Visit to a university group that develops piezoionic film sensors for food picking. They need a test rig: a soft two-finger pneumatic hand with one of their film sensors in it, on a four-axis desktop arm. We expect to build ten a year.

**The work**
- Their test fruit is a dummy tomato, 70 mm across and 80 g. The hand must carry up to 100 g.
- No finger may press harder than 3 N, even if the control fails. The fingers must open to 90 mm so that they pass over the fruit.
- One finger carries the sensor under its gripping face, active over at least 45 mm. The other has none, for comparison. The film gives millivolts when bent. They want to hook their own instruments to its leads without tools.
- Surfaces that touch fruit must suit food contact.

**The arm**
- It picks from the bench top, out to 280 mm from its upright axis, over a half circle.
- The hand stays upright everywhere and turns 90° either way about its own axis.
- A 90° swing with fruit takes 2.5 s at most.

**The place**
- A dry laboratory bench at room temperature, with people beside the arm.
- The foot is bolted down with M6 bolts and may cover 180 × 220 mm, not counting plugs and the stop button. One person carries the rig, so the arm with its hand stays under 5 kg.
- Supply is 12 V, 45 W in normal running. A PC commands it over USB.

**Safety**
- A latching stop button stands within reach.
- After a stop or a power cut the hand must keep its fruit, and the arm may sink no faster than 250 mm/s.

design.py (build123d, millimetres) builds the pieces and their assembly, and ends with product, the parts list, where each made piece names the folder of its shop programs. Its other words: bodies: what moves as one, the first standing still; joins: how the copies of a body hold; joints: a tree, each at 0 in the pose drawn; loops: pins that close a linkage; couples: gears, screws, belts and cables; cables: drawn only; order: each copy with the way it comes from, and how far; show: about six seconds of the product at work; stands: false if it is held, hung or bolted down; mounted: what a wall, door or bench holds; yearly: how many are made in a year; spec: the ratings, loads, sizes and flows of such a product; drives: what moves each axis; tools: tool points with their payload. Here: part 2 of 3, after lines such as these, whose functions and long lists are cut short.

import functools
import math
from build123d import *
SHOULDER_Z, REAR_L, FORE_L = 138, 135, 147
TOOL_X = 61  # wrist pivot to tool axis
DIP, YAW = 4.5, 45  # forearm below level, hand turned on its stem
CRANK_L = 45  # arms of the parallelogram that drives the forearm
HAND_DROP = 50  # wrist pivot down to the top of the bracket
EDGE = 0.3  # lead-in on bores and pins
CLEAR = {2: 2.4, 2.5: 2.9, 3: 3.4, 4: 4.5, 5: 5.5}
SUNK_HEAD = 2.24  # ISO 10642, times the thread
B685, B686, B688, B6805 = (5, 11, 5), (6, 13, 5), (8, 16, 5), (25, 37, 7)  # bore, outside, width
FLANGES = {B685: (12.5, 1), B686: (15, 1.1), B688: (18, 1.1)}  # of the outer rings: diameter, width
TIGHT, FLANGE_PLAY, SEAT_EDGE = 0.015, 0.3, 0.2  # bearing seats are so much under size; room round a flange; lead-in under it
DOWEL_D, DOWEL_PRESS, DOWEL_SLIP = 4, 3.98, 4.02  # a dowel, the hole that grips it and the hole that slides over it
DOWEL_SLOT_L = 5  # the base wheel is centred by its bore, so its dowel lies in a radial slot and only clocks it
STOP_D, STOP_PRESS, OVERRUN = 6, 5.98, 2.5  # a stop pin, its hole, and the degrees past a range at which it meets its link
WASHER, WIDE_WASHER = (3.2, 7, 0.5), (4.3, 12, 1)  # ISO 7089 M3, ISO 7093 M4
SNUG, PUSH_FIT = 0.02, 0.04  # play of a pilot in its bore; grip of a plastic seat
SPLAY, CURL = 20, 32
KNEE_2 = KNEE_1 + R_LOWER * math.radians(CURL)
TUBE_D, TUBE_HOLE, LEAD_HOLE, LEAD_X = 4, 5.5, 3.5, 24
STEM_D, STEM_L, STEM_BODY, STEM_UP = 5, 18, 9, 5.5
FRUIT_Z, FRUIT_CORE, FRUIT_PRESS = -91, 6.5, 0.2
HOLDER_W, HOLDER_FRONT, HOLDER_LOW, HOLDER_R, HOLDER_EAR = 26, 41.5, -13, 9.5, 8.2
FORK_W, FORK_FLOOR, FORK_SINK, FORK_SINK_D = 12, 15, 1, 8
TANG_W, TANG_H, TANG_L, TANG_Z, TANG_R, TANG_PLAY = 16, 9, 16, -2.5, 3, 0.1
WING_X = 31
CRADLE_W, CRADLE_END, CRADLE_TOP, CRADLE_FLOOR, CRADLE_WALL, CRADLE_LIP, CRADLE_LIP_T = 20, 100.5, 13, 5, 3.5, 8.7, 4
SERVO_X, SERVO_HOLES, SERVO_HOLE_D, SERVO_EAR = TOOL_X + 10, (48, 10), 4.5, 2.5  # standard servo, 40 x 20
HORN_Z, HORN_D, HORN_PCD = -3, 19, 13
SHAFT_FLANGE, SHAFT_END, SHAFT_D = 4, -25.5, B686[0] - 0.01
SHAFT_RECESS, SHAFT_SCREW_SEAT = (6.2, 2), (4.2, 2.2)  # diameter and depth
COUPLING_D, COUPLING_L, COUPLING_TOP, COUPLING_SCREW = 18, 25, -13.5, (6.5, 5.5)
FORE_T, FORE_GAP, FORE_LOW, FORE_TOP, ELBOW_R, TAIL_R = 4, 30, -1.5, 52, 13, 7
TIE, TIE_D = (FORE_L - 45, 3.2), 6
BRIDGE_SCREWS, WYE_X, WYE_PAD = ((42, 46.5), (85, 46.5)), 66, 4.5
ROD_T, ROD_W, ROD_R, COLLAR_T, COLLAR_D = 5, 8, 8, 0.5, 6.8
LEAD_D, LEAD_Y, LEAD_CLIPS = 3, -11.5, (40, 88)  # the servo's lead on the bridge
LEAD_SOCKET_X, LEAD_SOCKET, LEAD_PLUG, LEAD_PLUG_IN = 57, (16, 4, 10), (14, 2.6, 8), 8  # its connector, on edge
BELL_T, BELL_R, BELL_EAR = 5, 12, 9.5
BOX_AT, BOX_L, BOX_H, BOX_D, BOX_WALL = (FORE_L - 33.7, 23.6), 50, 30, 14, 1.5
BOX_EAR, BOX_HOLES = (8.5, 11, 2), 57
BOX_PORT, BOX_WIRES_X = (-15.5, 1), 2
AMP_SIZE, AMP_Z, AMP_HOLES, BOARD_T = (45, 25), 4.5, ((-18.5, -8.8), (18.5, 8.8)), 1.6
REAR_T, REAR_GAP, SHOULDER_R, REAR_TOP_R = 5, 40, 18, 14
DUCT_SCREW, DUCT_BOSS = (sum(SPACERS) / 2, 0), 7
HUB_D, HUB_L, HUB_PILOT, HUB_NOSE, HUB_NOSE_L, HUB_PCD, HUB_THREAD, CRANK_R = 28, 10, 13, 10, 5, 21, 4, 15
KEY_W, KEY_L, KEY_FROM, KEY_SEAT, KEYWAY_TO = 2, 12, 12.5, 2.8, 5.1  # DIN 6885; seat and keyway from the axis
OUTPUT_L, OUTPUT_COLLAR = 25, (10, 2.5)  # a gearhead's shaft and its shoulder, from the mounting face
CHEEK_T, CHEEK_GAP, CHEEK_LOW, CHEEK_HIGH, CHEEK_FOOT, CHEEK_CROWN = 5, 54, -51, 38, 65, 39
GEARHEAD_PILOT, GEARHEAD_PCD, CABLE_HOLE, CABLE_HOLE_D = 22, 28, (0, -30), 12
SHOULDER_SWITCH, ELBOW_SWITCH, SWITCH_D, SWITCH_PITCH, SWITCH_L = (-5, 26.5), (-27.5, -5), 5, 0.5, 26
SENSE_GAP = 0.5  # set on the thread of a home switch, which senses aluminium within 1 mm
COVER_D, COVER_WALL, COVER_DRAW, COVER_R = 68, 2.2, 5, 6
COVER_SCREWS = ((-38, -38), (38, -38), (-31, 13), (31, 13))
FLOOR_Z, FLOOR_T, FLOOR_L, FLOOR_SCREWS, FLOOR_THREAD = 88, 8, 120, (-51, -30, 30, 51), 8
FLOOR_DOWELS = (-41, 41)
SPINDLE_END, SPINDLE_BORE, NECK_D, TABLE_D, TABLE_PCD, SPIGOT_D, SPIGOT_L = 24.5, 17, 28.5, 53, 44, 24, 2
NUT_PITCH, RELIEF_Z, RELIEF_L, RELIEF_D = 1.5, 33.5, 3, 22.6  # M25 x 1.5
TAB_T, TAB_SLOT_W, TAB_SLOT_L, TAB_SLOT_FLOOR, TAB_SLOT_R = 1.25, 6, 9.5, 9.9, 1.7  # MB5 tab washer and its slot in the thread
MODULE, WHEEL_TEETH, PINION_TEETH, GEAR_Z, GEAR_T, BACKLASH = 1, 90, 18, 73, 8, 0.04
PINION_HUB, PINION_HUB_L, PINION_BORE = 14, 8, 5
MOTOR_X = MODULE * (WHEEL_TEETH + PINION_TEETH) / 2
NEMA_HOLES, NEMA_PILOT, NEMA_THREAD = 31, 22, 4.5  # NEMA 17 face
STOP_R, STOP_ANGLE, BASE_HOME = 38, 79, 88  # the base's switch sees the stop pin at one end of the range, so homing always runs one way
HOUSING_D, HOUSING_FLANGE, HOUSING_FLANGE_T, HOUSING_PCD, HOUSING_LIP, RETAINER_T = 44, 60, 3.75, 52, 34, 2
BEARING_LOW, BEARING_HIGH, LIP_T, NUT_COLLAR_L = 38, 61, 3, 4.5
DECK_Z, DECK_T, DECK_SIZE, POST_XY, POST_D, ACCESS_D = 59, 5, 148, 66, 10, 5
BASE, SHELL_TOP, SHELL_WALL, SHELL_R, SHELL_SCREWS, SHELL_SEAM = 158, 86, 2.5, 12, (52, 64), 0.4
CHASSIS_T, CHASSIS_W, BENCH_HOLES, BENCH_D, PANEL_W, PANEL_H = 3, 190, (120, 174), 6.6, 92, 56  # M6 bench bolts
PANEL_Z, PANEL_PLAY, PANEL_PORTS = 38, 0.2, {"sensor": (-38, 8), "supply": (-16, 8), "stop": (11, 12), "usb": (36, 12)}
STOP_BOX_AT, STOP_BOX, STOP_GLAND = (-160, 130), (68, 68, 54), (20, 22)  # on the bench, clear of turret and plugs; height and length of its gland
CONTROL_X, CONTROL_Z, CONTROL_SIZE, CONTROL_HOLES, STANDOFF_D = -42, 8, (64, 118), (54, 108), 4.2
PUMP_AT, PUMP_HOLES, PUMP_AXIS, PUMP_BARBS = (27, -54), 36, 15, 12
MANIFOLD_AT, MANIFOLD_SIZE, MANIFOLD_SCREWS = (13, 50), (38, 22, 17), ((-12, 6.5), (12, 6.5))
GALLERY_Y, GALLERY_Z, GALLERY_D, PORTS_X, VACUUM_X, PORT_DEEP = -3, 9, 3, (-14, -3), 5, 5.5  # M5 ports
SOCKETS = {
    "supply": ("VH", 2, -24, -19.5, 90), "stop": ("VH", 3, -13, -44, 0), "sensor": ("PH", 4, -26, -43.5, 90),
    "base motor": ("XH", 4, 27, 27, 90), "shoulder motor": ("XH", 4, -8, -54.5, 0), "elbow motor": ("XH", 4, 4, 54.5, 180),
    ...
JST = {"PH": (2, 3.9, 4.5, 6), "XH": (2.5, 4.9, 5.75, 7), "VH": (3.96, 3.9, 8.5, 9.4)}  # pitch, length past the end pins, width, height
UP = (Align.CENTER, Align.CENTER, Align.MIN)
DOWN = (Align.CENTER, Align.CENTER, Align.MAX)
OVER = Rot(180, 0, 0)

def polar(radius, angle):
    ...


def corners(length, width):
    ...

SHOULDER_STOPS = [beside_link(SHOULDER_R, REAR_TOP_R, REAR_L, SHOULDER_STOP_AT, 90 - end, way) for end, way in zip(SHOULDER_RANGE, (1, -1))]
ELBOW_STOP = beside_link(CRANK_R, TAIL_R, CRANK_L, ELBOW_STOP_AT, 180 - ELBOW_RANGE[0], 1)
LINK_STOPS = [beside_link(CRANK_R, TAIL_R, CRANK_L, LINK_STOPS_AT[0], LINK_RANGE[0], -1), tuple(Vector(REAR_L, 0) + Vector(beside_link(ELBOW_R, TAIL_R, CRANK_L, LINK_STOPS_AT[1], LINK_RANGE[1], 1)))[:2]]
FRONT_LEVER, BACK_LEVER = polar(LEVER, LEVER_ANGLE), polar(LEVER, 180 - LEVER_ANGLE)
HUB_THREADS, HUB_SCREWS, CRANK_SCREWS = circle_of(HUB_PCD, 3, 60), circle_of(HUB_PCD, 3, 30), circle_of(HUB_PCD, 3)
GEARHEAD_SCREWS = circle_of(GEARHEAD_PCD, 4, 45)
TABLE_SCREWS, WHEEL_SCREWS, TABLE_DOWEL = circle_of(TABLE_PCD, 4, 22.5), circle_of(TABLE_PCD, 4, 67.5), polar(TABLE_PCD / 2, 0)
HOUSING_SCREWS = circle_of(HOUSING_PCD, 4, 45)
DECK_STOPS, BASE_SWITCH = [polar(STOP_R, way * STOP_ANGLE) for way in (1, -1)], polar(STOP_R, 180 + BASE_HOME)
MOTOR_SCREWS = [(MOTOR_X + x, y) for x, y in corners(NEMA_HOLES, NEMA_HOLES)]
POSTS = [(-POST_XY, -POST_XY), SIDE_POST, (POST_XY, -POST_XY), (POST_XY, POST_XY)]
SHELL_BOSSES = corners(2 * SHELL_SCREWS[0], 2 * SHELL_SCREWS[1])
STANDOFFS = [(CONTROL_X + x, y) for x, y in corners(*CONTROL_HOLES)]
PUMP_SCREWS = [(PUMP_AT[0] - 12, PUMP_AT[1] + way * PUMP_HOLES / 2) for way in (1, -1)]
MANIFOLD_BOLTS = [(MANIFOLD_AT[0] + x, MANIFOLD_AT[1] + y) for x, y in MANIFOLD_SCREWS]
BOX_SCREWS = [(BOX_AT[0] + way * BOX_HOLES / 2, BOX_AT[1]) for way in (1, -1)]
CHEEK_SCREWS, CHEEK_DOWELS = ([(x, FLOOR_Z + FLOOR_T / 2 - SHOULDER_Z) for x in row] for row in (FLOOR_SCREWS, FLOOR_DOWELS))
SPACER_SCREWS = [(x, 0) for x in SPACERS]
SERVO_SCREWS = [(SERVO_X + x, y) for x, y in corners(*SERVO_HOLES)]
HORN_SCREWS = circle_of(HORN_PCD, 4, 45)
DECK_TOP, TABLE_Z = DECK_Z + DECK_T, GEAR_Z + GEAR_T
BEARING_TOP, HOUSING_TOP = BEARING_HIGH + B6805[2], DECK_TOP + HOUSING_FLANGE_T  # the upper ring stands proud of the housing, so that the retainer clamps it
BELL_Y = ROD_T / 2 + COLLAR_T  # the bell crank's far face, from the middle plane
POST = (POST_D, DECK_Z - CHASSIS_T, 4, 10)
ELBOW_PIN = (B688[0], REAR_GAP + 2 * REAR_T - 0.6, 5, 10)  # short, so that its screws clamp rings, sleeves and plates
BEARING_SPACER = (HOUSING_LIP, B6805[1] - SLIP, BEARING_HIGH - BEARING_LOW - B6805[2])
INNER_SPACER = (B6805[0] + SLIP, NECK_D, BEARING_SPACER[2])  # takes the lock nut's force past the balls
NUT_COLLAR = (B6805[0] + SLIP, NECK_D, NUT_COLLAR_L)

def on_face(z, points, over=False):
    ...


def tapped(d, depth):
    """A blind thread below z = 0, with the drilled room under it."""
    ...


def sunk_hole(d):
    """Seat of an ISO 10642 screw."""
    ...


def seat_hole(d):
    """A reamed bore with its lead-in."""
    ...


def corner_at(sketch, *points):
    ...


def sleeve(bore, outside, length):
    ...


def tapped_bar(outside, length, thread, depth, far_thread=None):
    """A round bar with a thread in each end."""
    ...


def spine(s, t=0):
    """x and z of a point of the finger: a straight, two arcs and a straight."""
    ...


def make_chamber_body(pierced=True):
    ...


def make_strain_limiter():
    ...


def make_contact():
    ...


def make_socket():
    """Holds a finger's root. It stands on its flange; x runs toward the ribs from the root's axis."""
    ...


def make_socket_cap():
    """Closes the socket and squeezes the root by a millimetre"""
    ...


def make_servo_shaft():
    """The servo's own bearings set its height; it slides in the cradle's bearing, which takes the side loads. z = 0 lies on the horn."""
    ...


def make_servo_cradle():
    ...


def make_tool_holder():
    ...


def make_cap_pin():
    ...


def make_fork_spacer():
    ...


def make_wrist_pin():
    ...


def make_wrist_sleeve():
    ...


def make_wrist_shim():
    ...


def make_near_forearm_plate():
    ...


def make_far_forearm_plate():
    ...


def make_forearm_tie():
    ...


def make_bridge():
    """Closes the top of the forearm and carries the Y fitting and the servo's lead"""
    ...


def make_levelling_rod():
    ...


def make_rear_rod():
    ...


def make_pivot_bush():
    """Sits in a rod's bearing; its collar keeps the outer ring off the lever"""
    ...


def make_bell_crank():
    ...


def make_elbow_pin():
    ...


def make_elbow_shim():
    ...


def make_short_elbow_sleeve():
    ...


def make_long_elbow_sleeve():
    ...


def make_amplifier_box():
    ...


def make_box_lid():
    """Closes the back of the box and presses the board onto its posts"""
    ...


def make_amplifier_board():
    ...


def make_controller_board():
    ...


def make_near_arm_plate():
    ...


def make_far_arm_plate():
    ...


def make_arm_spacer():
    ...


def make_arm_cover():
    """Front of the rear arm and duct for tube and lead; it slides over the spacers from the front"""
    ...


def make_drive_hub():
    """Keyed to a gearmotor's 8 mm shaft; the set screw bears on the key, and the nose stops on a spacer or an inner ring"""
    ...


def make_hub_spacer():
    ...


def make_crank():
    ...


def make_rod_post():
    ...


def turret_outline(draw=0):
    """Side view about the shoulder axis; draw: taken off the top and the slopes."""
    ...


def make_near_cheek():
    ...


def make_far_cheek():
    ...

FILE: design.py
def make_turret_cover():
    with BuildPart() as cover:
        with BuildSketch():
            add(turret_outline())
        with BuildSketch(Plane.XY.offset(COVER_D)):
            add(turret_outline(COVER_DRAW))
        loft()
        chamfer(cover.edges().group_by(Axis.Z)[-1], COVER_R / 2)
        for z, draw in ((0, 0), (COVER_D - COVER_WALL, COVER_DRAW)):
            with BuildSketch(Plane.XY.offset(z)):
                offset(turret_outline(draw), -COVER_WALL - 0.8 * z / COVER_D)
        loft(mode=Mode.SUBTRACT)
        with Locations(*COVER_SCREWS):
            Cylinder(4.7, COVER_D - 1, align=UP)
        with on_face(COVER_D, COVER_SCREWS):
            CounterBoreHole(CLEAR[3] / 2, 3.2, COVER_D - 3)
        with BuildSketch(Plane.XZ):  # vents above and below the motor
            with Locations((0, COVER_D / 2)):
                with GridLocations(7, 0, 7, 1):
                    SlotOverall(36, 2.5, rotation=90)
        extrude(amount=-CHEEK_LOW + 1, both=True, mode=Mode.SUBTRACT)
    return cover.part


def on_floor_edges(row):
    return Locations(*(Pos(x, way * CHEEK_GAP / 2, FLOOR_T / 2) * Rot(-way * 90, 0, 0) for way in (1, -1) for x in row))


def make_turret_floor():
    """Two holes, reamed right across, hold the dowels of both cheeks, and so put the two gearheads in line"""
    with BuildPart() as floor:
        Box(FLOOR_L, CHEEK_GAP, FLOOR_T, align=UP)
        with on_face(FLOOR_T, [(0, 0)]):
            seat_hole(SPIGOT_D)
        with on_face(FLOOR_T, TABLE_SCREWS):
            sunk_hole(4)
        with Locations(TABLE_DOWEL):
            Hole(DOWEL_SLIP / 2)
        with on_floor_edges(FLOOR_SCREWS):
            add(tapped(3, FLOOR_THREAD), mode=Mode.SUBTRACT)
        with on_floor_edges(FLOOR_DOWELS):
            seat_hole(DOWEL_PRESS)
    return floor.part


def spindle_profile():
    """Diameter and height of the spindle's outside, from its foot up."""
    journal, neck, spigot, top = B6805[0], NECK_D - SNUG, SPIGOT_D - SNUG, FLOOR_Z + SPIGOT_L
    return [
        (journal - 2, SPINDLE_END), (journal, SPINDLE_END + 1), (journal, RELIEF_Z), (RELIEF_D, RELIEF_Z), (RELIEF_D, RELIEF_Z + RELIEF_L), (journal, RELIEF_Z + RELIEF_L),
        (journal, BEARING_TOP), (neck, BEARING_TOP), (neck, TABLE_Z), (TABLE_D, TABLE_Z), (TABLE_D, FLOOR_Z), (spigot, FLOOR_Z), (spigot, top - EDGE), (spigot - 2 * EDGE, top)]


def tab_slot():
    with BuildSketch() as slot:
        with Locations((TAB_SLOT_FLOOR, 0)):
            RectangleRounded(2 * TAB_SLOT_W, TAB_SLOT_W, TAB_SLOT_R, align=(Align.MIN, Align.CENTER))
    return slot.sketch


def make_spindle():
    """Hollow, for the leads and the tube; its foot takes a KM5 lock nut and its tab washer"""
    with BuildPart() as spindle:
        with BuildSketch(Plane.XZ):
            Polygon((SPINDLE_BORE / 2, SPINDLE_END), *((d / 2, z) for d, z in spindle_profile()), (SPINDLE_BORE / 2, FLOOR_Z + SPIGOT_L), align=None)
        revolve()
        with BuildSketch(Plane.XY.offset(SPINDLE_END)):
            add(tab_slot())
        extrude(amount=TAB_SLOT_L, mode=Mode.SUBTRACT)
        with Locations(*TABLE_SCREWS, *WHEEL_SCREWS):
            Hole(2)
        with on_face(FLOOR_Z, [TABLE_DOWEL]):
            seat_hole(DOWEL_PRESS)
    return spindle.part


def gear_outline(teeth):
    """Involute teeth of 20 degrees, the first on +x."""
    pitch = MODULE * teeth / 2
    base, tip, root = pitch * math.cos(math.radians(20)), pitch + MODULE, pitch - 1.25 * MODULE
    involute = lambda r: math.degrees(math.tan(a := math.acos(min(base / r, 1))) - a)
    half = lambda r: math.degrees((math.pi * MODULE / 2 - BACKLASH) / (2 * pitch)) + involute(pitch) - involute(r)
    foot = max(base, root)
    with BuildSketch() as outline:
        with BuildLine():
            for k in range(teeth):
                middle, step = 360 * k / teeth, 360 / teeth
                for way in (-1, 1):
                    ThreePointArc(*(polar(r, middle + way * half(r)) for r in (foot, (foot + tip) / 2, tip)))
                    if foot > root:
                        Line(*(polar(r, middle + way * half(foot)) for r in (root, foot)))
                Line(polar(tip, middle - half(tip)), polar(tip, middle + half(tip)))
                Line(polar(root, middle + half(foot)), polar(root, middle + step - half(foot)))
        make_face()
    return outline.sketch


def dowel_slot():
    with BuildSketch() as slot:
        with Locations(TABLE_DOWEL):
            SlotOverall(DOWEL_SLOT_L, DOWEL_SLIP)
    return slot.sketch


def make_base_wheel():
    with BuildPart() as wheel:
        extrude(gear_outline(WHEEL_TEETH), GEAR_T)
        with on_face(GEAR_T, [(0, 0)]):
            seat_hole(NECK_D)
        with on_face(0, WHEEL_SCREWS, over=True):
            sunk_hole(4)
        extrude(dowel_slot(), GEAR_T, mode=Mode.SUBTRACT)
        chamfer(wheel.edges(Select.LAST).group_by(Axis.Z)[-1], EDGE)
        with on_face(0, [(-STOP_R, 0)], over=True):
            seat_hole(STOP_PRESS)
    return wheel.part


PINION_SET_SCREW = Pos(PINION_HUB / 2, 0, -PINION_HUB_L / 2) * Rot(0, 90, 0)


def make_pinion():
    with BuildPart() as pinion:
        extrude(gear_outline(PINION_TEETH), GEAR_T)
        Cylinder(PINION_HUB / 2, PINION_HUB_L, align=DOWN)
        with on_face(-PINION_HUB_L, [(0, 0)], over=True):
            seat_hole(PINION_BORE)
        with Locations(PINION_SET_SCREW):
            Cylinder(1.5, PINION_HUB / 2, align=DOWN, mode=Mode.SUBTRACT)
    return pinion.part


# ================================================================ base
def make_bearing_housing():
    with BuildPart() as housing:
        with Locations((0, 0, HOUSING_TOP)):
            Cylinder(HOUSING_FLANGE / 2, HOUSING_FLANGE_T, align=DOWN)
            Cylinder(HOUSING_D / 2 - SNUG, HOUSING_TOP - BEARING_LOW + LIP_T, align=DOWN)
            chamfer(housing.edges().group_by(Axis.Z)[0], EDGE)
            Hole(HOUSING_LIP / 2)
            CounterSinkHole((B6805[1] - TIGHT) / 2, B6805[1] / 2 + EDGE, HOUSING_TOP - BEARING_LOW, counter_sink_angle=90)
        with Locations(*HOUSING_SCREWS):
            Hole(CLEAR[3] / 2)
    return housing.part


def make_bearing_spacer():
    return sleeve(*BEARING_SPACER)


def make_inner_spacer():
    return sleeve(*INNER_SPACER)


def make_nut_collar():
    return sleeve(*NUT_COLLAR)


def make_bearing_retainer():
    with BuildPart() as retainer:
        Cylinder(HOUSING_FLANGE / 2, RETAINER_T, align=UP)
        Hole(HOUSING_LIP / 2)
        with Locations(*HOUSING_SCREWS):
            Hole(CLEAR[3] / 2)
    return retainer.part


def make_deck():
    with BuildPart() as deck:
        with BuildSketch():
            RectangleRounded(DECK_SIZE, DECK_SIZE, 8)
        extrude(amount=DECK_T)
        with on_face(DECK_T, [(0, 0)]):
            seat_hole(HOUSING_D)
        with Locations((MOTOR_X, 0)):
            Hole(NEMA_PILOT / 2)
        with Locations(*MOTOR_SCREWS):
            Hole(CLEAR[3] / 2)
        with on_face(DECK_T, POSTS):
            sunk_hole(4)
        with Locations(*HOUSING_SCREWS, *SHELL_BOSSES):
            Hole(1.5)
        with on_face(DECK_T, DECK_STOPS):
            seat_hole(STOP_PRESS)
        with Locations(BASE_SWITCH):
            Hole(SWITCH_D / 2)
        with Locations(*STANDOFFS, *MANIFOLD_BOLTS):  # a straight driver reaches the screws below
            Hole(ACCESS_D / 2)
    return deck.part


def make_post():
    return tapped_bar(*POST)


def chassis_outline():
    """The foot, with the notch from which the panel rises."""
    with BuildSketch() as outline:
        RectangleRounded(BASE, CHASSIS_W, SHELL_R)
        with Locations((-BASE / 2, 0)):
            Rectangle(4 * CHASSIS_T + 4, PANEL_W + 2 * CHASSIS_T, mode=Mode.SUBTRACT)
    return outline.sketch


def make_chassis():
    """Bolts to the bench; its back is bent up as the panel for the sockets and the stop button's lead"""
    back, t = -BASE / 2, CHASSIS_T
    with BuildPart() as chassis:
        extrude(chassis_outline(), t)
        with BuildSketch(Plane.XZ) as section:
            Polygon((back, 0), (back + 3 * t, 0), (back + 3 * t, t), (back + t, t), (back + t, PANEL_H), (back, PANEL_H), align=None)
            fillet(corner_at(section, (back, 0)), 2 * t)
            fillet(corner_at(section, (back + t, t)), t)
        extrude(amount=PANEL_W / 2, both=True)
        for y, d in PANEL_PORTS.values():
            with Locations(Pos(back, y, PANEL_Z) * Rot(0, 90, 0)):
                Hole((d + PANEL_PLAY) / 2)
        with Locations(*corners(*BENCH_HOLES)):
            Hole(BENCH_D / 2)
        with on_face(0, POSTS, over=True):
            sunk_hole(4)
        with Locations(*STANDOFFS):
            Hole(STANDOFF_D / 2)
        with Locations(*PUMP_SCREWS, *MANIFOLD_BOLTS):
            Hole(1.5)
    return chassis.part


def base_shell(way):
    """The front or the rear half; each slides off from under the turret when its two screws are out"""
    height = SHELL_TOP - CHASSIS_T
    with BuildPart() as shell:
        with BuildSketch():
            RectangleRounded(BASE, BASE, SHELL_R)
        extrude(amount=height)
        fillet(shell.edges().group_by(Axis.Z)[-1], 7)
        with BuildPart(mode=Mode.SUBTRACT) as room:
            with BuildSketch():
                RectangleRounded(BASE - 2 * SHELL_WALL, BASE - 2 * SHELL_WALL, SHELL_R - SHELL_WALL)
            extrude(amount=height - SHELL_WALL)
            fillet(room.edges().group_by(Axis.Z)[-1], 7 - SHELL_WALL)
        with on_face(DECK_TOP - CHASSIS_T, SHELL_BOSSES):
            Cylinder(5, SHELL_TOP - DECK_TOP - 1, align=UP)
        with on_face(height, SHELL_BOSSES):
            CounterBoreHole(CLEAR[3] / 2, 3.2, SHELL_TOP - DECK_TOP - 3)
        Hole(TABLE_D / 2 + 1)
        with Locations((-BASE / 2, 0)):
            Box(4 * SHELL_WALL, PANEL_W + 1, PANEL_H - CHASSIS_T + 0.5, align=UP, mode=Mode.SUBTRACT)
        with BuildSketch(Plane.XZ):  # vents in both sides
            with Locations((way * 26, 30)):
                with GridLocations(8, 0, 5, 1):
                    SlotOverall(30, 3, rotation=90)
        extrude(amount=BASE, both=True, mode=Mode.SUBTRACT)
        split(bisect_by=Plane.YZ.offset(way * SHELL_SEAM / 2), keep=Keep.TOP if way > 0 else Keep.BOTTOM)
    return shell.part


def make_front_shell():
    return base_shell(1)


def make_rear_shell():
    return base_shell(-1)


INLET_PORT = Pos(MANIFOLD_SIZE[0] / 2, GALLERY_Y, GALLERY_Z) * Rot(0, 90, 0)
OUTLET_PORT, VACUUM_PORT = (Pos(x, -MANIFOLD_SIZE[1] / 2, GALLERY_Z) * Rot(90, 0, 0) for x in (sum(PORTS_X) / 2, VACUUM_X))
GALLERY_L = MANIFOLD_SIZE[0] / 2 - PORTS_X[0]
TOP_PORTS = [Pos(x, GALLERY_Y, MANIFOLD_SIZE[2]) for x in PORTS_X]


def make_manifold():
    """One gallery joins fill valve, vacuum valve, relief valve, pressure sensor and outlet"""
    length, width, height = MANIFOLD_SIZE
    with BuildPart() as manifold:
        Box(length, width, height, align=UP)
        with Locations(INLET_PORT):
            Cylinder(GALLERY_D / 2, GALLERY_L, align=DOWN, mode=Mode.SUBTRACT)
        with Locations(INLET_PORT, OUTLET_PORT, VACUUM_PORT, *TOP_PORTS):
            add(tapped(5, PORT_DEEP), mode=Mode.SUBTRACT)
        with Locations(*MANIFOLD_SCREWS):
            Hole(CLEAR[3] / 2)
    return manifold.part


# ================================================================ bought parts
def turned(*steps, bore=0):
    """A stack of cylinders (diameter, from, to) on the z axis."""
    with BuildPart() as part:
        for d, z0, z1 in steps:
            with Locations((0, 0, z0)):
                Cylinder(d / 2, z1 - z0, align=UP)
        if bore:
            Hole(bore / 2)
    return part.part


@functools.cache
def screw(head, d, length):
    """ISO 4762 cap, ISO 7380 button, ISO 10642 sunk, ISO 4026 set, or a pan-head tapping screw."""
    r = d / 2
    cap, button, pan = {2: 1.9, 3: 2.75, 4: 3.5}.get(d), {3: 2.85, 4: 3.8, 5: 4.75}.get(d), 2.1
    crown = {
        "cap": lambda: [(r, 0), (cap, 0), (cap, 0.9 * d), (cap - 0.1 * d, d), (0, d)],
        "button": lambda: [(r, 0), (button, 0), (button, 0.08 * d), (0.9 * button, 0.22 * d), (0.4 * d, 0.55 * d), (0, 0.55 * d)],
        "sunk": lambda: [(r, r - SUNK_HEAD * r), (SUNK_HEAD * r, 0), (0, 0)],
        "set": lambda: [(r, 0), (0, 0)],
        "pan": lambda: [(r, 0), (pan, 0), (pan, 0.48 * d), (0.65 * d, 0.83 * d), (0, 0.83 * d)],
    }[head]()
    tip = [(0, -length), (0.1 * d, -length), (r, 0.8 * d - length)] if head == "pan" else [(0, -length), (0.76 * r, -length), (r, 0.12 * d - length)]
    with BuildPart() as part:
        with BuildSketch(Plane.XZ):
            Polygon(*tip, *crown, align=None)
        revolve()
        with BuildSketch(Plane.XY.offset(crown[-1][1])):
            RegularPolygon((0.4 if head == "cap" else 0.28) * d, 6, major_radius=False)
        extrude(amount=-0.4 * d, mode=Mode.SUBTRACT)
    return part.part


@functools.cache
def ring(bearing, inner):
    bore, outside, width = bearing
    land = bore + 0.32 * (outside - bore)
    race = lambda play: turned((land + play, 0, width), (land + 1.2 + play, 0.35 * width - play / 4, 0.65 * width + play / 4), bore=bore * (play == 0))
    if inner:
        return race(0)
    flange = [(FLANGES[bearing][0], width - FLANGES[bearing][1], width)] if bearing in FLANGES else []
    with BuildPart() as outer:
        add(turned((outside, 0, width), *flange))
        add(race(0.2), mode=Mode.SUBTRACT)
    return outer.part


@functools.cache
def dowel(d, length):
    with BuildPart() as pin:
        Cylinder(d / 2, length, align=UP)
        chamfer(pin.edges().filter_by(GeomType.CIRCLE), 0.4)
    return pin.part


@functools.cache
def nut(thread, flats, height):
    with BuildPart() as part:
        with BuildSketch():
            RegularPolygon(flats / 2, 6, major_radius=False)
        extrude(amount=height)
        Hole(thread / 2)
    return part.part


def make_lock_nut():
    with BuildPart() as part:
        Cylinder(19, 7, align=DOWN)
        chamfer(part.edges().group_by(Axis.Z)[-1], 2.5)
        Hole(B6805[0] / 2)
        with PolarLocations(19, 4):
            Box(4, 5, 14, mode=Mode.SUBTRACT)
    return part.part


def make_tab_washer():
    """Its inner tab lies in the spindle's slot; one outer tab is bent into the tightened nut."""
    with BuildPart() as washer:
        with BuildSketch():
            Circle(16)
            with PolarLocations(18, 13):
                Rectangle(6, 4)
            with Locations((18.5, 0)):
                Rectangle(6, 5, align=(Align.MIN, Align.CENTER), mode=Mode.SUBTRACT)
            Circle(B6805[0] / 2 + 0.05, mode=Mode.SUBTRACT)
            with Locations((12, 0)):
                Rectangle(3, 5)
        extrude(amount=-TAB_T)
        with Locations((18.5, 0)):
            Box(TAB_T, 4, 5, align=(Align.MAX, Align.CENTER, Align.MAX))
    return washer.part


def make_wing_screw():
    with BuildPart() as part:
        add(turned((3, -10, 0), (6, 0, 5)))
        with BuildSketch(Plane.XZ) as wings:
            Polygon((-3, 0), (3, 0), (8.5, 4), (8, 9.5), (4, 9.5), (1.5, 5), (-1.5, 5), (-4, 9.5), (-8, 9.5), (-8.5, 4), align=None)
            fillet(wings.vertices().filter_by(lambda v: abs(v.X) > 3.5), 1.6)
        extrude(amount=0.8, both=True)
    return part.part


def stepper_frame(top, length):
    """A NEMA 17 body below z = top."""
    with BuildPart() as frame:
        with Locations((0, 0, top)):
            Box(42, 42, length, align=DOWN)
        chamfer(frame.edges().filter_by(Axis.Z), 4)
    return frame.part


def make_stepper_stator():
    with BuildPart() as stator:
        add(stepper_frame(0, 40))
        Cylinder(NEMA_PILOT / 2, 2, align=UP)
        with Locations((0, 23, -34)):
            Box(14, 6, 9)
        with Locations((0, 0, 2)):
            Hole(2.6, 40)
        with Locations((0, 0, -8)):
            Cylinder(11.2, 24, align=DOWN, mode=Mode.SUBTRACT)
        with Locations(*corners(NEMA_HOLES, NEMA_HOLES)):
            Hole(1.5, NEMA_THREAD)
    return stator.part


def flat_shaft(d, start, end, flat_from):
    """A motor's shaft with its flat toward +x."""
    with BuildPart() as shaft:
        add(turned((d, start, end)))
        chamfer(shaft.edges().group_by(Axis.Z)[-1], EDGE)
        with Locations((d - 0.5, 0, flat_from)):
            Box(d, d, end, align=UP, mode=Mode.SUBTRACT)
    return shaft.part


def make_stepper_rotor():
    with BuildPart() as rotor:
        add(flat_shaft(5, -37, 22, 5))
        add(turned((22, -31.5, -8.5)))
    return rotor.part


def make_gearmotor_case():
    with BuildPart() as case:
        add(stepper_frame(-27, 38))
        add(turned((36, -27, 0), (GEARHEAD_PILOT, 0, 2)))
        with Locations((0, -27, -59)):
            Box(14, 12, 10)
        with Locations((0, 0, 2)):
            Hole(OUTPUT_COLLAR[0] / 2 + 0.1, 12)
        with Locations(*GEARHEAD_SCREWS):
            Hole(1.5, 6)
    return case.part


def make_gearmotor_output():
    """Its keyway lies toward +x and is open at the shaft's end."""
    with BuildPart() as output:
        add(turned((OUTPUT_COLLAR[0], -10, OUTPUT_COLLAR[1]), (B688[0], 0, OUTPUT_L)))
        chamfer(output.edges().group_by(Axis.Z)[-1], EDGE)
        with BuildSketch(Plane.YZ.offset(KEY_SEAT)):
            with Locations((0, KEY_FROM + KEY_L)):
                SlotCenterToCenter(2 * KEY_L, KEY_W, rotation=90)
        extrude(amount=KEY_W, mode=Mode.SUBTRACT)
    return output.part


def make_key():
    with BuildPart() as key:
        Box(KEY_W, KEY_W, KEY_L, align=(Align.MIN, Align.CENTER, Align.MIN))
    return key.part


def make_servo_case():
    with BuildPart() as case:
        with Locations((SERVO_X, 0, 4)):
            Box(40, 20, 40.5, align=UP)
        fillet(case.edges().filter_by(Axis.Z), 1.5)
        chamfer(case.edges().group_by(Axis.Z)[0] + case.edges().group_by(Axis.Z)[-1], 1)
        with Locations((SERVO_X, 0, CRADLE_TOP)):
            Box(54, 18, SERVO_EAR, align=UP)
        with Locations((TOOL_X, 0, 2.5)):
            Cylinder(6.5, 2, align=UP)
            Cylinder(3.05, 8, align=UP, mode=Mode.SUBTRACT)
        with Locations((SERVO_X - 21, 0, 36)):
            Box(4, 4, 4)
        with Locations(*SERVO_SCREWS):  # wide enough for the servo to centre on the cradle's bearing before it is tightened
            Hole(SERVO_HOLE_D / 2)
    return case.part


def make_servo_output():
    with BuildPart() as output:
        add(turned((5.9, 1.5, 13)))
        with Locations((0, 0, 1.5)):
            Cylinder(1.5, 6, align=UP, mode=Mode.SUBTRACT)
    return output.part


def make_horn():
    with BuildPart() as horn:
        add(turned((HORN_D, 0, 2.5), (9, 0, 5), bore=3.2))
        with Locations((0, 0, 1.5)):
            Cylinder(2.95, 4, align=UP, mode=Mode.SUBTRACT)
        with Locations(*HORN_SCREWS):
            Hole(1)
    return horn.part


COUPLING_SCREWS = [Pos(COUPLING_SCREW[0], -2.5, -z) * Rot(90, 0, 0) for z in (COUPLING_SCREW[1], COUPLING_L - COUPLING_SCREW[1])]


def make_coupling():
    with BuildPart() as coupling:
        Cylinder(COUPLING_D / 2, COUPLING_L, align=DOWN)
        chamfer(coupling.edges().filter_by(GeomType.CIRCLE), 0.5)
        Hole(STEM_D / 2)
        Hole(B686[0] / 2, COUPLING_L / 2)
        with Locations((COUPLING_D / 2, 0)):
            Box(COUPLING_D, 1, COUPLING_L, align=DOWN, mode=Mode.SUBTRACT)
        with Locations(*COUPLING_SCREWS):
            Cylinder(2.9, 10, align=UP, mode=Mode.SUBTRACT)
            Cylinder(1.6, 2.5, align=DOWN, mode=Mode.SUBTRACT)
            Cylinder(1.5, 12, align=DOWN, mode=Mode.SUBTRACT)
    return coupling.part


def make_inlet_barb():
    """z = 0 lies on the end of the finger's root."""
    with BuildPart() as barb:
        with BuildSketch(Plane.XZ):
            Polygon((1, -10), (1.6, -10), (2.1, -7), (1.85, -7), (1.85, 0), (3.5, 0), (3.5, 1.5), (1.4, 1.5), (1.4, 7), (1.55, 7), (1.2, 10), (1, 10), align=None)
        revolve()
    return barb.part


WYE_LEG = polar(15, 25)


def make_wye():
    with BuildPart() as wye:
        Cylinder(4.5, 6, align=UP)
        with Locations(*(Pos(0, 0, 3) * Rot(0, 0, a) * Rot(0, 90, 0) for a in (180, 25, -25))):
            Cylinder(2.9, 15, align=UP)
            with Locations((0, 0, 6)):
                Cylinder(TUBE_D / 2, 9, align=UP, mode=Mode.SUBTRACT)
        Hole(1.2)
    return wye.part


def make_clip_boot():
    with BuildPart() as boot:
        with BuildSketch(Plane.XZ):
            with BuildLine():
                side = Spline((2, 0), (2.3, 6), (4.2, 15), (5.4, 25), (4.6, 34), (3.4, 41))
                Polyline(side @ 1, (2.4, 41), (2.4, 8), (0.8, 8), (0.8, 0), side @ 0)
            make_face()
        revolve()
    return boot.part


def make_clip_jaws():
    with BuildPart() as jaws:
        add(turned((4.8, 8, 41)))
        with BuildSketch(Plane.XZ):
            Polygon((-1.9, 41), (1.9, 41), (1.3, 49), (0.3, 49), (0, 43), (-0.3, 49), (-1.3, 49), align=None)
        extrude(amount=1.3, both=True)
    return jaws.part


@functools.cache
def jst_socket(series, poles):
    pitch, more, width, height = JST[series]
    with BuildPart() as socket:
        Box(pitch * (poles - 1) + more, width, height, align=UP)
        add(jst_plug(series, poles, less=PUSH_FIT), mode=Mode.SUBTRACT)  # grips its plug
    return socket.part


@functools.cache
def jst_plug(series, poles, less=0):
    pitch, more, width, height = JST[series]
    with BuildPart() as plug:
        with Locations((0, 0, 2)):
            Box(pitch * (poles - 1) + more - 1.6 - less, width - 1.6 - less, height, align=UP)
        with Locations((0, width / 2 - 0.8, 3)):
            Box(1, 1.6, height - 1, align=UP)  # key
    return plug.part


def make_lead_plug(less=0):
    with BuildPart() as plug:
        Box(LEAD_PLUG[0], LEAD_PLUG[1] - less, LEAD_PLUG[2] - less, align=(Align.MIN, Align.CENTER, Align.CENTER))
        chamfer(plug.edges().filter_by(Axis.X).group_by(Axis.Y)[0], 0.6)  # key
    return plug.part


LEAD_PLUG_PLACE = Pos(LEAD_SOCKET[0] / 2 - LEAD_PLUG_IN, 0, LEAD_SOCKET[2] / 2)


def make_lead_socket():
    with BuildPart() as socket:
        Box(*LEAD_SOCKET, align=UP)
        with Locations(LEAD_PLUG_PLACE):
            add(make_lead_plug(PUSH_FIT), mode=Mode.SUBTRACT)
    return socket.part


def make_pump():
    """It blows from the lower barb and draws through the upper one."""
    with BuildPart() as pump:
        with Locations(Pos(0, 0, PUMP_AXIS) * Rot(0, 90, 0)):
            add(turned((24.4, -28, 2), (27, 2, 26)))
            with GridLocations(PUMP_BARBS, 0, 2, 1):
                add(turned((3.2, 26, 32), bore=1.6))
        with Locations((-12, 0)):
            Box(12, PUMP_HOLES + 8, 3, align=UP)
            Box(12, 20, 10, align=UP)
            with Locations((0, PUMP_HOLES / 2), (0, -PUMP_HOLES / 2)):
                Hole(CLEAR[3] / 2)
    return pump.part


def port_part(*steps, bore=0):
    """Screws into an M5 port."""
    return turned((5, -4, 0), *steps, bore=bore)


def make_valve():
    """The barb is its common port: to the M5 port with current, to the open air without."""
    return port_part((14, 0, 20), (3.2, 20, 26), bore=1.6)


def make_cable_bush():
    """Its rim snaps out behind the cheek."""
    r, t = CABLE_HOLE_D / 2, CHEEK_T + 0.1
    with BuildPart() as bush:
        with BuildSketch(Plane.XZ):
            Polygon((r - 1, 1.2), (r - 1, -t - 1.2), (r - 0.3, -t - 1.2), (r + 0.35, -t), (r, -t), (r, 0), (r + 1.5, 0), (r + 1.5, 1.2), align=None)
        revolve()
    return bush.part


def panel_part(port, *steps, bore=0):
    """Passes through the panel, whose outer face is z = 0."""
    return turned((PANEL_PORTS[port][1], -9, 0), *steps, bore=bore)


def make_gland():
    with BuildPart() as gland:
        add(turned((12, -8, 5.5), (16.7, 5.5, 22)))
        fillet(gland.edges().group_by(Axis.Z)[-1], 2.3)
        add(nut(12, 15, 3.5))
        Hole(2.5)
    return gland.part


def make_stop_box():
    """Its gland points to -y."""
    with BuildPart() as box:
        with BuildSketch():
            RectangleRounded(*STOP_BOX[:2], 8)
        extrude(amount=STOP_BOX[2])
        fillet(box.edges().group_by(Axis.Z)[-1], 3)
        with Locations((0, 0, STOP_BOX[2])):
            Hole(11, 30)
            with GridLocations(52, 52, 2, 2):  # the lid's screws
                Hole(3, 4)
        with Locations(Pos(0, -STOP_BOX[1] / 2, STOP_GLAND[0]) * Rot(90, 0, 0)):
            add(turned((15, 0, 6), (16.7, 6, STOP_GLAND[1]), bore=5))
    return box.part


def make_stop_button():
    with BuildPart() as button:
        add(turned((22, -30, 0), (30, 0, 10), (22, 10, 20), (40, 20, 33)))
        fillet(button.edges().group_by(Axis.Z)[-1], 8)
    return button.part


def make_usb_socket():
    with BuildPart() as socket:
        add(panel_part("usb", (11, -14, -9), (16, 0, 2)))
        with BuildSketch(Plane.XY.offset(2)):
            SlotOverall(8.4, 2.6)
        extrude(amount=-7, mode=Mode.SUBTRACT)
    return socket.part


def make_supply_jack():
    with BuildPart() as jack:
        add(turned((6.5, -13, -8), (8, -8, 0), (10, 0, 2)))
        with Locations((0, 0, 2)):
            Hole(2.8, 9)
    return jack.part


def make_sensor_plug():
    with BuildPart() as plug:
        add(turned((10, 0, 12), (8, 12, 24), (5.5, 24, 30)))
        Cylinder(3.23, 6, align=UP, mode=Mode.SUBTRACT)
    return plug.part


def fruit_radius():
    """The fruit's flank is an arc that lies against the straight ends of the fingers."""
    x, z = spine(KNEE_2)
    return (x - FRUIT_CORE) * math.cos(math.radians(CURL)) - (z - FRUIT_Z) * math.sin(math.radians(CURL)) + FRUIT_PRESS

def make_tomato():
    r = fruit_radius()
    flank = lambda angle: Vector(FRUIT_CORE, 0) + Vector(polar(r, angle))
    with BuildPart() as tomato:
        with BuildSketch(Plane.XZ):
            with BuildLine():
                Line((0, -r), flank(-90))
                ThreePointArc(flank(-90), flank(-45), flank(0))
                Spline(flank(0), (29.5, 19), (13, r - 0.2), (2, r - 3.5), tangents=((0, 1), (-1, -0.45)))
                Polyline((2, r - 3.5), (0, r - 3.5), (0, -r))
            make_face()
        revolve()
    return tomato.part


def make_stalk():
    with BuildPart() as stalk:
        with BuildLine(Plane.XZ) as line:
            Spline((0, 0), (2, 8), (7.5, 14), tangents=((0, 1), (1, 0.6)))
        with BuildSketch():
            Circle(1.6)
        sweep(path=line.line)
        with Locations((7.5, 0, 14)):
            Sphere(2.3)
        with BuildPart():  # five sepals lie in the fruit's dimple
            with BuildSketch(Plane.XZ):
                Polygon((0, 0), (2, 0), (7.5, 2.4), (13, 3.5), (16, 3.5), (13, 4.2), (7.5, 3.2), (2, 1), (0, 1), align=None)
            revolve()
            with BuildSketch():
                Polygon(*(polar(4 if k % 2 else 15, 36 * k + 10) for k in range(10)), align=None)
            extrude(amount=5, mode=Mode.INTERSECT)
    return stalk.part


# ================================================================ where everything stands
# Side frames have x along the link, y across it and z toward the viewer.
SIDE = Rot(90, 0, 0)
ELBOW_Z = SHOULDER_Z + REAR_L
WRIST_X, WRIST_Z = polar(FORE_L, -DIP)[0], ELBOW_Z + polar(FORE_L, -DIP)[1]
CRANK_PIN = polar(CRANK_L, 180 - DIP)
SHOULDER, ELBOW, WRIST = Pos(0, 0, SHOULDER_Z) * SIDE, Pos(0, 0, ELBOW_Z) * SIDE, Pos(WRIST_X, 0, WRIST_Z)
REAR, CRANK, FORE = SHOULDER * Rot(0, 0, 90), SHOULDER * Rot(0, 0, 180 - DIP), ELBOW * Rot(0, 0, -DIP)
BRIDGE = FORE * Pos(0, FORE_TOP, 0) * Rot(-90, 0, 0)
TOOL = WRIST * Pos(TOOL_X, 0, 0) * Rot(0, 0, YAW)
HAND = TOOL * Pos(0, 0, -HAND_DROP)
FINGERS = FINGER_A, FINGER_B = HAND * Rot(0, 0, 180), HAND
COUPLING = WRIST * Pos(TOOL_X, 0, COUPLING_TOP)
PINION = Pos(MOTOR_X, 0, 0) * Rot(0, 0, 180 / PINION_TEETH)
MANIFOLD = Pos(*MANIFOLD_AT, CHASSIS_T)
CONTROL = Pos(CONTROL_X, 0, CONTROL_Z)
CHEEK_Y, REAR_Y, FORE_Y, PUSH_Y = CHEEK_GAP / 2 + CHEEK_T, REAR_GAP / 2 + REAR_T, FORE_GAP / 2 + FORE_T, FORE_GAP / 2 - COLLAR_T
RED_CLIP, BLACK_CLIP = ((77, -24, -33), (100.5, -20, 9)), ((51, -23.5, 27.5), (79, -19, -11.5))  # tail and jaws, from the wrist pivot


def at(frame, xy, y, far=False, turn=0):
    """A place on a side frame, y from the middle plane; the piece's z looks at the viewer, or away if far."""
    return frame * Pos(*xy, -y) * Rot(0, 0, turn) * (OVER if far else Rot())


def both(frame, points, y):
    """The same places on the near and the far side, looking outward."""
    return [at(frame, xy, way * y, far=way > 0) for way in (-1, 1) for xy in points]


def panel(port, inside=False):
    return Pos(-BASE / 2 + inside * CHASSIS_T, PANEL_PORTS[port][0], PANEL_Z) * Rot(0, 90 if inside else -90, 0)


def socket_places(series, poles):
    return [CONTROL * Pos(x, y, BOARD_T) * Rot(0, 0, turn) for kind, count, x, y, turn in SOCKETS.values() if (kind, count) == (series, poles)]


def clip_place(tail, jaws):
    return WRIST * Plane(tail, z_dir=Vector(jaws) - Vector(tail)).location


def point(place, x=0, y=0, z=0):
    return list((place * Pos(x, y, z)).position)


def heading(place, x=0, y=0, z=1):
    return list(Vector(point(place, x, y, z)) - place.position)


O = (0, 0)
BOX = at(FORE, BOX_AT, -FORE_Y)
BOX_SOCKET = BOX * Pos(*BOX_PORT, AMP_Z + BOARD_T) * Rot(0, 0, 90)
HUBS = [at(REAR, O, -REAR_GAP / 2, turn=90), at(CRANK, O, FORE_GAP / 2, far=True, turn=180)]
GEARMOTORS = [at(SHOULDER, O, -CHEEK_Y, far=True, turn=180), at(SHOULDER, O, CHEEK_Y)]
OUTPUTS = [place * Rot(0, 0, turn) for place, turn in zip(GEARMOTORS, (0, -DIP))]
COVERS = [Rot(0, 0, turn) * at(SHOULDER, O, -CHEEK_Y) for turn in (0, 180)]
SWITCHES = [Pos(*BASE_SWITCH, DECK_TOP + 1 - SENSE_GAP), at(SHOULDER, SHOULDER_SWITCH, -REAR_Y - SENSE_GAP, far=True), at(SHOULDER, ELBOW_SWITCH, FORE_Y + SENSE_GAP)]
SWITCH_NUTS = [Pos(*BASE_SWITCH, DECK_Z) * OVER, at(SHOULDER, SHOULDER_SWITCH, -CHEEK_Y), at(SHOULDER, ELBOW_SWITCH, CHEEK_Y, far=True)]
# Upright rear rod at post and bell crank, push rod at crank and tail, forearm's levelling rod at the bell crank
PIVOTS = [at(SHOULDER, BACK_LEVER, -BELL_Y, far=True), at(ELBOW, BACK_LEVER, -BELL_Y, far=True), at(SHOULDER, CRANK_PIN, FORE_GAP / 2), at(ELBOW, CRANK_PIN, FORE_GAP / 2), at(ELBOW, FRONT_LEVER, -BELL_Y, far=True)]
# Flanges lie on the side of the screws, so that each rod is shut in between flange and lever
ROD_BEARINGS = [*(place * Pos(0, 0, COLLAR_T) for place in PIVOTS), at(WRIST * SIDE, FRONT_LEVER, -ROD_T / 2, far=True)]
# Elbow near and far, bell crank, far side of the shoulder; the flanges of a pair look outward and hold their link both ways
ARM_BEARINGS = [*both(ELBOW, [O], REAR_GAP / 2), at(ELBOW, O, -BELL_Y), at(SHOULDER, O, REAR_GAP / 2, far=True)]
# Wrist near and far, tool axis
WRIST_BEARINGS = [*both(WRIST * SIDE, [O], HOLDER_W / 2 - B686[2]), TOOL * Pos(0, 0, HOLDER_LOW)]
CLIPS = [clip_place(*RED_CLIP), clip_place(*BLACK_CLIP)]
WYE, SERVO_SOCKET = BRIDGE * Pos(WYE_X, 0, WYE_PAD), BRIDGE * Pos(LEAD_SOCKET_X, LEAD_Y, 0)
STOP_STATION = Pos(*STOP_BOX_AT, 0)

if __name__ == "__main__":
    post, spacer, hub, bush, rear_rod, cover = make_post(), make_arm_spacer(), make_drive_hub(), make_pivot_bush(), make_rear_rod(), make_turret_cover()
    gearmotor, output, switch = make_gearmotor_case(), make_gearmotor_output(), turned((5, -SWITCH_L, 0))
    chambers, limiter, socket, cap, barb, contact = make_chamber_body(), make_strain_limiter(), make_socket(), make_socket_cap(), make_inlet_barb(), make_contact()
    elbow_shim, wrist_shim, fork_spacer, boot, jaws = make_elbow_shim(), make_wrist_shim(), make_fork_spacer(), make_clip_boot(), make_clip_jaws()
    standoff, insert, washer, valve, cable_bush = sleeve(3, STANDOFF_D, CONTROL_Z), turned((4, -4, 0), bore=3), sleeve(*WASHER), make_valve(), make_cable_bush()
    assembly = Compound(children=[
        Pos() * make_chassis(),  # Chassis-1
        *[Pos(*xy, CHASSIS_T) * post for xy in POSTS],  # Post
        *[place * screw("sunk", 4, 12) for xy in POSTS for place in (Pos(*xy, 0) * OVER, Pos(*xy, DECK_TOP))],  # Post screw
        *[Pos(*xy, 0) * standoff for xy in STANDOFFS],  # Standoff
        CONTROL * make_controller_board(),  # Controller board-1
        *[Pos(*xy, CONTROL_Z + BOARD_T) * screw("button", 3, 6) for xy in STANDOFFS],  # Board screw
        *[place * jst_socket("VH", 2) for place in socket_places("VH", 2)],  # VH socket
        *[place * jst_plug("VH", 2) for place in socket_places("VH", 2)],  # VH plug
        *[place * jst_socket("VH", 3) for place in socket_places("VH", 3)],  # VH3 socket
        *[place * jst_plug("VH", 3) for place in socket_places("VH", 3)],  # VH3 plug
        *[place * jst_socket("XH", 2) for place in socket_places("XH", 2)],  # XH2 socket
        *[place * jst_plug("XH", 2) for place in socket_places("XH", 2)],  # XH2 plug
        *[place * jst_socket("XH", 3) for place in socket_places("XH", 3)],  # XH3 socket
        *[place * jst_plug("XH", 3) for place in socket_places("XH", 3)],  # XH3 plug
        *[place * jst_socket("XH", 4) for place in socket_places("XH", 4)],  # XH4 socket
        *[place * jst_plug("XH", 4) for place in socket_places("XH", 4)],  # XH4 plug
        *[place * jst_socket("PH", 3) for place in socket_places("PH", 3)],  # PH3 socket
        *[place * jst_plug("PH", 3) for place in socket_places("PH", 3)],  # PH3 plug
        STOP_STATION * make_stop_box(),  # Stop box-1
        STOP_STATION * Pos(0, 0, STOP_BOX[2]) * make_stop_button(),  # Stop button-1
        panel("stop") * make_gland(),  # Gland-1
        panel("stop", True) * nut(12, 15, 4),  # Gland nut-1
        panel("usb") * make_usb_socket(),  # USB socket-1
        panel("usb", True) * nut(12, 15, 3),  # USB nut-1
        panel("supply") * make_supply_jack(),  # Supply jack-1
        panel("sensor") * panel_part("sensor", (6.5, -14, -9), (10, 0, 2), (6.5, 2, 8)),  # Sensor socket-1
        panel("sensor") * Pos(0, 0, 2) * make_sensor_plug(),  # Sensor plug-1
        *[panel(port, True) * nut(8, 13, 4) for port in ("supply", "sensor")],  # Jack nut
        Pos(*PUMP_AT, CHASSIS_T) * make_pump(),  # Air pump-1
        *[Pos(*xy, CHASSIS_T + 3) * screw("cap", 3, 6) for xy in PUMP_SCREWS],  # Pump screw
        MANIFOLD * make_manifold(),  # Manifold-1
        *[Pos(*xy, CHASSIS_T + MANIFOLD_SIZE[2]) * screw("cap", 3, 20) for xy in MANIFOLD_BOLTS],  # Manifold screw
        MANIFOLD * INLET_PORT * valve,  # Fill valve-1
        MANIFOLD * VACUUM_PORT * valve,  # Vacuum valve-1
        MANIFOLD * OUTLET_PORT * port_part((8, 0, 3), (3.2, 3, 9), bore=2),  # Outlet barb-1
        MANIFOLD * TOP_PORTS[0] * port_part((10, 0, 14)),  # Pressure sensor-1
        MANIFOLD * TOP_PORTS[1] * port_part((8, 0, 4), (7, 4, 16)),  # Relief valve-1
        Pos(0, 0, DECK_Z) * make_deck(),  # Deck-1
        Pos() * make_bearing_housing(),  # Bearing housing-1
        *[Pos(0, 0, z) * ring(B6805, False) for z in (BEARING_LOW, BEARING_HIGH)],  # Base outer ring
        *[Pos(0, 0, z) * ring(B6805, True) for z in (BEARING_LOW, BEARING_HIGH)],  # Base inner ring
        Pos(0, 0, BEARING_LOW + B6805[2]) * make_bearing_spacer(),  # Bearing spacer-1
        Pos(0, 0, BEARING_LOW + B6805[2]) * make_inner_spacer(),  # Inner spacer-1
        Pos(0, 0, BEARING_TOP) * make_bearing_retainer(),  # Bearing retainer-1
        *[Pos(*xy, BEARING_TOP + RETAINER_T) * screw("button", 3, 10) for xy in HOUSING_SCREWS],  # Housing screw
        *[Pos(*xy, DECK_Z) * dowel(STOP_D, 12) for xy in DECK_STOPS],  # Deck stop pin
        Pos(MOTOR_X, 0, DECK_Z) * make_stepper_stator(),  # Stepper stator-1
        PINION * Pos(0, 0, DECK_Z) * make_stepper_rotor(),  # Stepper rotor-1
        *[Pos(*xy, DECK_TOP) * screw("cap", 3, 8) for xy in MOTOR_SCREWS],  # Stepper screw
        PINION * Pos(0, 0, GEAR_Z) * make_pinion(),  # Pinion-1
        PINION * Pos(6, 0, GEAR_Z - PINION_HUB_L / 2) * Rot(0, 90, 0) * screw("set", 3, 4),  # Pinion set screw-1
        *[place * switch for place in SWITCHES],  # Home switch
        *[place * nut(5, 8, 2.5) for place in SWITCH_NUTS],  # Switch nut
        Pos(0, 0, CHASSIS_T) * make_front_shell(),  # Front shell-1
        Pos(0, 0, CHASSIS_T) * make_rear_shell(),  # Rear shell-1
        *[Pos(*xy, DECK_TOP + 3) * screw("cap", 3, 8) for xy in SHELL_BOSSES],  # Shell screw
        Pos() * make_spindle(),  # Spindle-1
        Pos(0, 0, BEARING_LOW - NUT_COLLAR_L) * make_nut_collar(),  # Nut collar-1
        Pos(0, 0, BEARING_LOW - NUT_COLLAR_L) * make_tab_washer(),  # Tab washer-1
        Pos(0, 0, BEARING_LOW - NUT_COLLAR_L - TAB_T) * make_lock_nut(),  # Lock nut-1
        Pos(0, 0, GEAR_Z) * make_base_wheel(),  # Base wheel-1
        *[Pos(*xy, GEAR_Z) * OVER * screw("sunk", 4, 14) for xy in WHEEL_SCREWS],  # Wheel screw
        Pos(*TABLE_DOWEL, GEAR_Z + 2) * dowel(DOWEL_D, 20),  # Table dowel-1
        *[place * dowel(STOP_D, 16) for place in (Pos(-STOP_R, 0, DECK_TOP + 1), at(SHOULDER, ELBOW_STOP, CHEEK_Y))],  # Long stop pin
        *[at(SHOULDER, xy, -CHEEK_Y, far=True) * dowel(STOP_D, 12) for xy in SHOULDER_STOPS],  # Short stop pin
        Pos(0, 0, FLOOR_Z) * make_turret_floor(),  # Turret floor-1
        *[Pos(*xy, FLOOR_Z + FLOOR_T) * screw("sunk", 4, 14) for xy in TABLE_SCREWS],  # Floor screw
        *[place * OVER * dowel(DOWEL_D, 12) for place in both(SHOULDER, CHEEK_DOWELS, CHEEK_Y)],  # Cheek dowel
        at(SHOULDER, O, -CHEEK_GAP / 2) * make_near_cheek(),  # Near cheek-1
        at(SHOULDER, O, CHEEK_Y) * make_far_cheek(),  # Far cheek-1
        *[place * screw("sunk", 3, 12) for place in both(SHOULDER, CHEEK_SCREWS, CHEEK_Y)],  # Cheek screw
        *[place * cable_bush for place in both(SHOULDER, [CABLE_HOLE], CHEEK_Y)],  # Cable bush
        *[place * turned((SPINDLE_BORE, -8, 0), (SPINDLE_BORE + 3, 0, 1.2), bore=SPINDLE_BORE - 1.6) for place in (Pos(0, 0, SPINDLE_END) * OVER, Pos(0, 0, FLOOR_Z + SPIGOT_L))],  # Spindle bush
        *[place * gearmotor for place in GEARMOTORS],  # Gearmotor case
        *[place * output for place in OUTPUTS],  # Gearmotor output
        *[place * Pos(KEY_SEAT, 0, KEY_FROM) * make_key() for place in OUTPUTS],  # Key
        OUTPUTS[0] * Pos(0, 0, OUTPUT_COLLAR[1]) * make_hub_spacer(),  # Hub spacer-1
        *[place * Pos(*xy, CHEEK_T) * screw("sunk", 3, 10) for place in GEARMOTORS for xy in GEARHEAD_SCREWS],  # Gearmotor screw
        *[place * cover for place in COVERS],  # Turret cover
        *[place * Pos(*xy, 3) * screw("cap", 3, 8) for place in COVERS for xy in COVER_SCREWS],  # Cover screw
        at(SHOULDER, BACK_LEVER, -CHEEK_GAP / 2, far=True) * make_rod_post(),  # Rod post-1
        at(SHOULDER, BACK_LEVER, -CHEEK_Y) * screw("sunk", 4, 12),  # Rod post screw-1
        *[place * hub for place in HUBS],  # Drive hub
        *[place * Pos(*xy, z) * screw("sunk", 3, 12) for place, z in zip(HUBS, (REAR_T, FORE_T)) for xy in HUB_THREADS],  # Hub screw
        *[place * Pos(KEY_SEAT + KEY_W + 8, 0, -HUB_L / 2) * Rot(0, 90, 0) * screw("set", HUB_THREAD, 8) for place in HUBS],  # Hub set screw
        at(REAR, O, -REAR_GAP / 2) * make_near_arm_plate(),  # Near arm plate-1
        at(REAR, O, REAR_GAP / 2, far=True) * make_far_arm_plate(),  # Far arm plate-1
        *[at(REAR, xy, REAR_Y) * dowel(STOP_D, 10) for xy in LINK_STOPS],  # Link stop pin
        *[at(REAR, xy, REAR_GAP / 2) * spacer for xy in SPACER_SCREWS],  # Arm spacer
        *[place * screw("sunk", 4, 12) for place in both(REAR, SPACER_SCREWS, REAR_Y)],  # Spacer screw
        REAR * make_arm_cover(),  # Arm cover-1
        *[place * screw("pan", 2.2, 9.5) for place in both(REAR, [DUCT_SCREW], REAR_Y)],  # Arm cover screw
        *[place * ring(B688, False) for place in ARM_BEARINGS],  # Arm outer ring
        *[place * ring(B688, True) for place in ARM_BEARINGS],  # Arm inner ring
        at(CRANK, O, FORE_GAP / 2, far=True) * make_crank(),  # Crank-1
        *[place * rear_rod for place in (at(SHOULDER, BACK_LEVER, -ROD_T / 2, far=True, turn=90), at(SHOULDER, CRANK_PIN, PUSH_Y, turn=90))],  # Rear rod
        at(ELBOW, FRONT_LEVER, -ROD_T / 2, far=True, turn=-DIP) * make_levelling_rod(),  # Levelling rod-1
        *[place * ring(B685, False) for place in ROD_BEARINGS],  # Rod outer ring
        *[place * ring(B685, True) for place in ROD_BEARINGS],  # Rod inner ring
        *[place * bush for place in PIVOTS],  # Pivot bush
        *[place * Pos(0, 0, COLLAR_T + ROD_T) * washer for place in PIVOTS],  # Pivot washer
        *[place * Pos(0, 0, COLLAR_T + ROD_T + WASHER[2]) * screw("button", 3, 10) for place in PIVOTS],  # Pivot screw
        at(ELBOW, O, -BELL_Y) * make_bell_crank(),  # Bell crank-1
        at(ELBOW, O, ELBOW_PIN[1] / 2) * make_elbow_pin(),  # Elbow pin-1
        *[place * elbow_shim for place in both(ELBOW, [O], FORE_Y)],  # Elbow shim
        at(ELBOW, O, -BELL_Y - BELL_T) * make_short_elbow_sleeve(),  # Short elbow sleeve-1
        at(ELBOW, O, FORE_GAP / 2) * make_long_elbow_sleeve(),  # Long elbow sleeve-1
        *[place * screw("button", 5, 8) for place in both(ELBOW, [O], REAR_Y)],  # Elbow screw
        at(FORE, O, -FORE_GAP / 2) * make_near_forearm_plate(),  # Near forearm plate-1
        at(FORE, O, FORE_Y) * make_far_forearm_plate(),  # Far forearm plate-1
        at(FORE, TIE, FORE_GAP / 2) * make_forearm_tie(),  # Forearm tie-1
        *[place * screw("cap", 2, 10) for place in both(FORE, [TIE], FORE_Y)],  # Tie screw
        BRIDGE * make_bridge(),  # Bridge-1
        *[place * screw("pan", 2.2, 9.5) for place in both(FORE, BRIDGE_SCREWS, FORE_Y)],  # Bridge screw
        WYE * make_wye(),  # Y fitting-1
        WYE * Pos(0, 0, 6) * screw("pan", 2.2, 13),  # Y screw-1
        SERVO_SOCKET * make_lead_socket(),  # Servo socket-1
        SERVO_SOCKET * LEAD_PLUG_PLACE * make_lead_plug(),  # Servo plug-1
        BOX * make_amplifier_box(),  # Amplifier box-1
        BOX * make_box_lid(),  # Box lid-1
        BOX * Pos(0, 0, AMP_Z) * make_amplifier_board(),  # Amplifier board-1
        *[place * jst_socket("PH", 4) for place in (*socket_places("PH", 4), BOX_SOCKET)],  # PH socket
        *[place * jst_plug("PH", 4) for place in (*socket_places("PH", 4), BOX_SOCKET)],  # PH plug
        *[BOX * Pos(*xy, 2.2) * OVER * screw("pan", 2.2, 9.5) for xy in AMP_HOLES],  # Lid screw
        *[at(FORE, xy, -FORE_Y - BOX_EAR[2]) * screw("cap", 2, 6) for xy in BOX_SCREWS],  # Box screw
        at(WRIST * SIDE, O, FORE_GAP / 2) * make_wrist_pin(),  # Wrist pin-1
        at(WRIST * SIDE, O, HOLDER_W / 2 - B686[2]) * make_wrist_sleeve(),  # Wrist sleeve-1
        *[place * wrist_shim for place in both(WRIST * SIDE, [O], HOLDER_W / 2)],  # Wrist shim
        *[place * screw("sunk", 3, 10) for place in both(WRIST * SIDE, [O], FORE_Y)],  # Wrist screw
        *[place * ring(B686, False) for place in WRIST_BEARINGS],  # Wrist outer ring
        *[place * ring(B686, True) for place in WRIST_BEARINGS],  # Wrist inner ring
        WRIST * make_tool_holder(),  # Tool holder-1
        at(WRIST * SIDE, FRONT_LEVER, -HOLDER_W / 2) * make_cap_pin(),  # Cap pin-1
        *[place * fork_spacer for place in both(WRIST * SIDE, [FRONT_LEVER], ROD_T / 2)],  # Fork spacer
        at(WRIST * SIDE, FRONT_LEVER, HOLDER_W / 2 - FORK_SINK, far=True) * washer,  # Cap pin washer-1
        at(WRIST * SIDE, FRONT_LEVER, HOLDER_W / 2 - FORK_SINK + WASHER[2], far=True) * screw("button", 3, 8),  # Cap pin screw-1
        WRIST * Pos(WING_X, 0, TANG_Z - (TANG_H - TANG_PLAY) / 2 - 10) * Rot(0, 0, -50) * OVER * make_wing_screw(),  # Wing screw-1
        WRIST * make_servo_cradle(),  # Servo cradle-1
        WRIST * make_servo_case(),  # Servo case-1
        *[WRIST * Pos(*xy, CRADLE_TOP + SERVO_EAR) * washer for xy in SERVO_SCREWS],  # Servo washer
        *[WRIST * Pos(*xy, CRADLE_TOP + SERVO_EAR + WASHER[2]) * screw("cap", 3, 8) for xy in SERVO_SCREWS],  # Servo screw
        TOOL * Pos(0, 0, HORN_Z) * make_servo_output(),  # Servo output-1
        TOOL * Pos(0, 0, HORN_Z) * make_horn(),  # Servo horn-1
        TOOL * Pos(0, 0, HORN_Z) * OVER * screw("button", 3, 6),  # Horn screw-1
        TOOL * Pos(0, 0, HORN_Z) * make_servo_shaft(),  # Servo shaft-1
        *[TOOL * Pos(*xy, HORN_Z - SHAFT_FLANGE + SHAFT_SCREW_SEAT[1]) * OVER * screw("cap", 2, 4) for xy in HORN_SCREWS],  # Shaft screw
        COUPLING * make_coupling(),  # Coupling-1
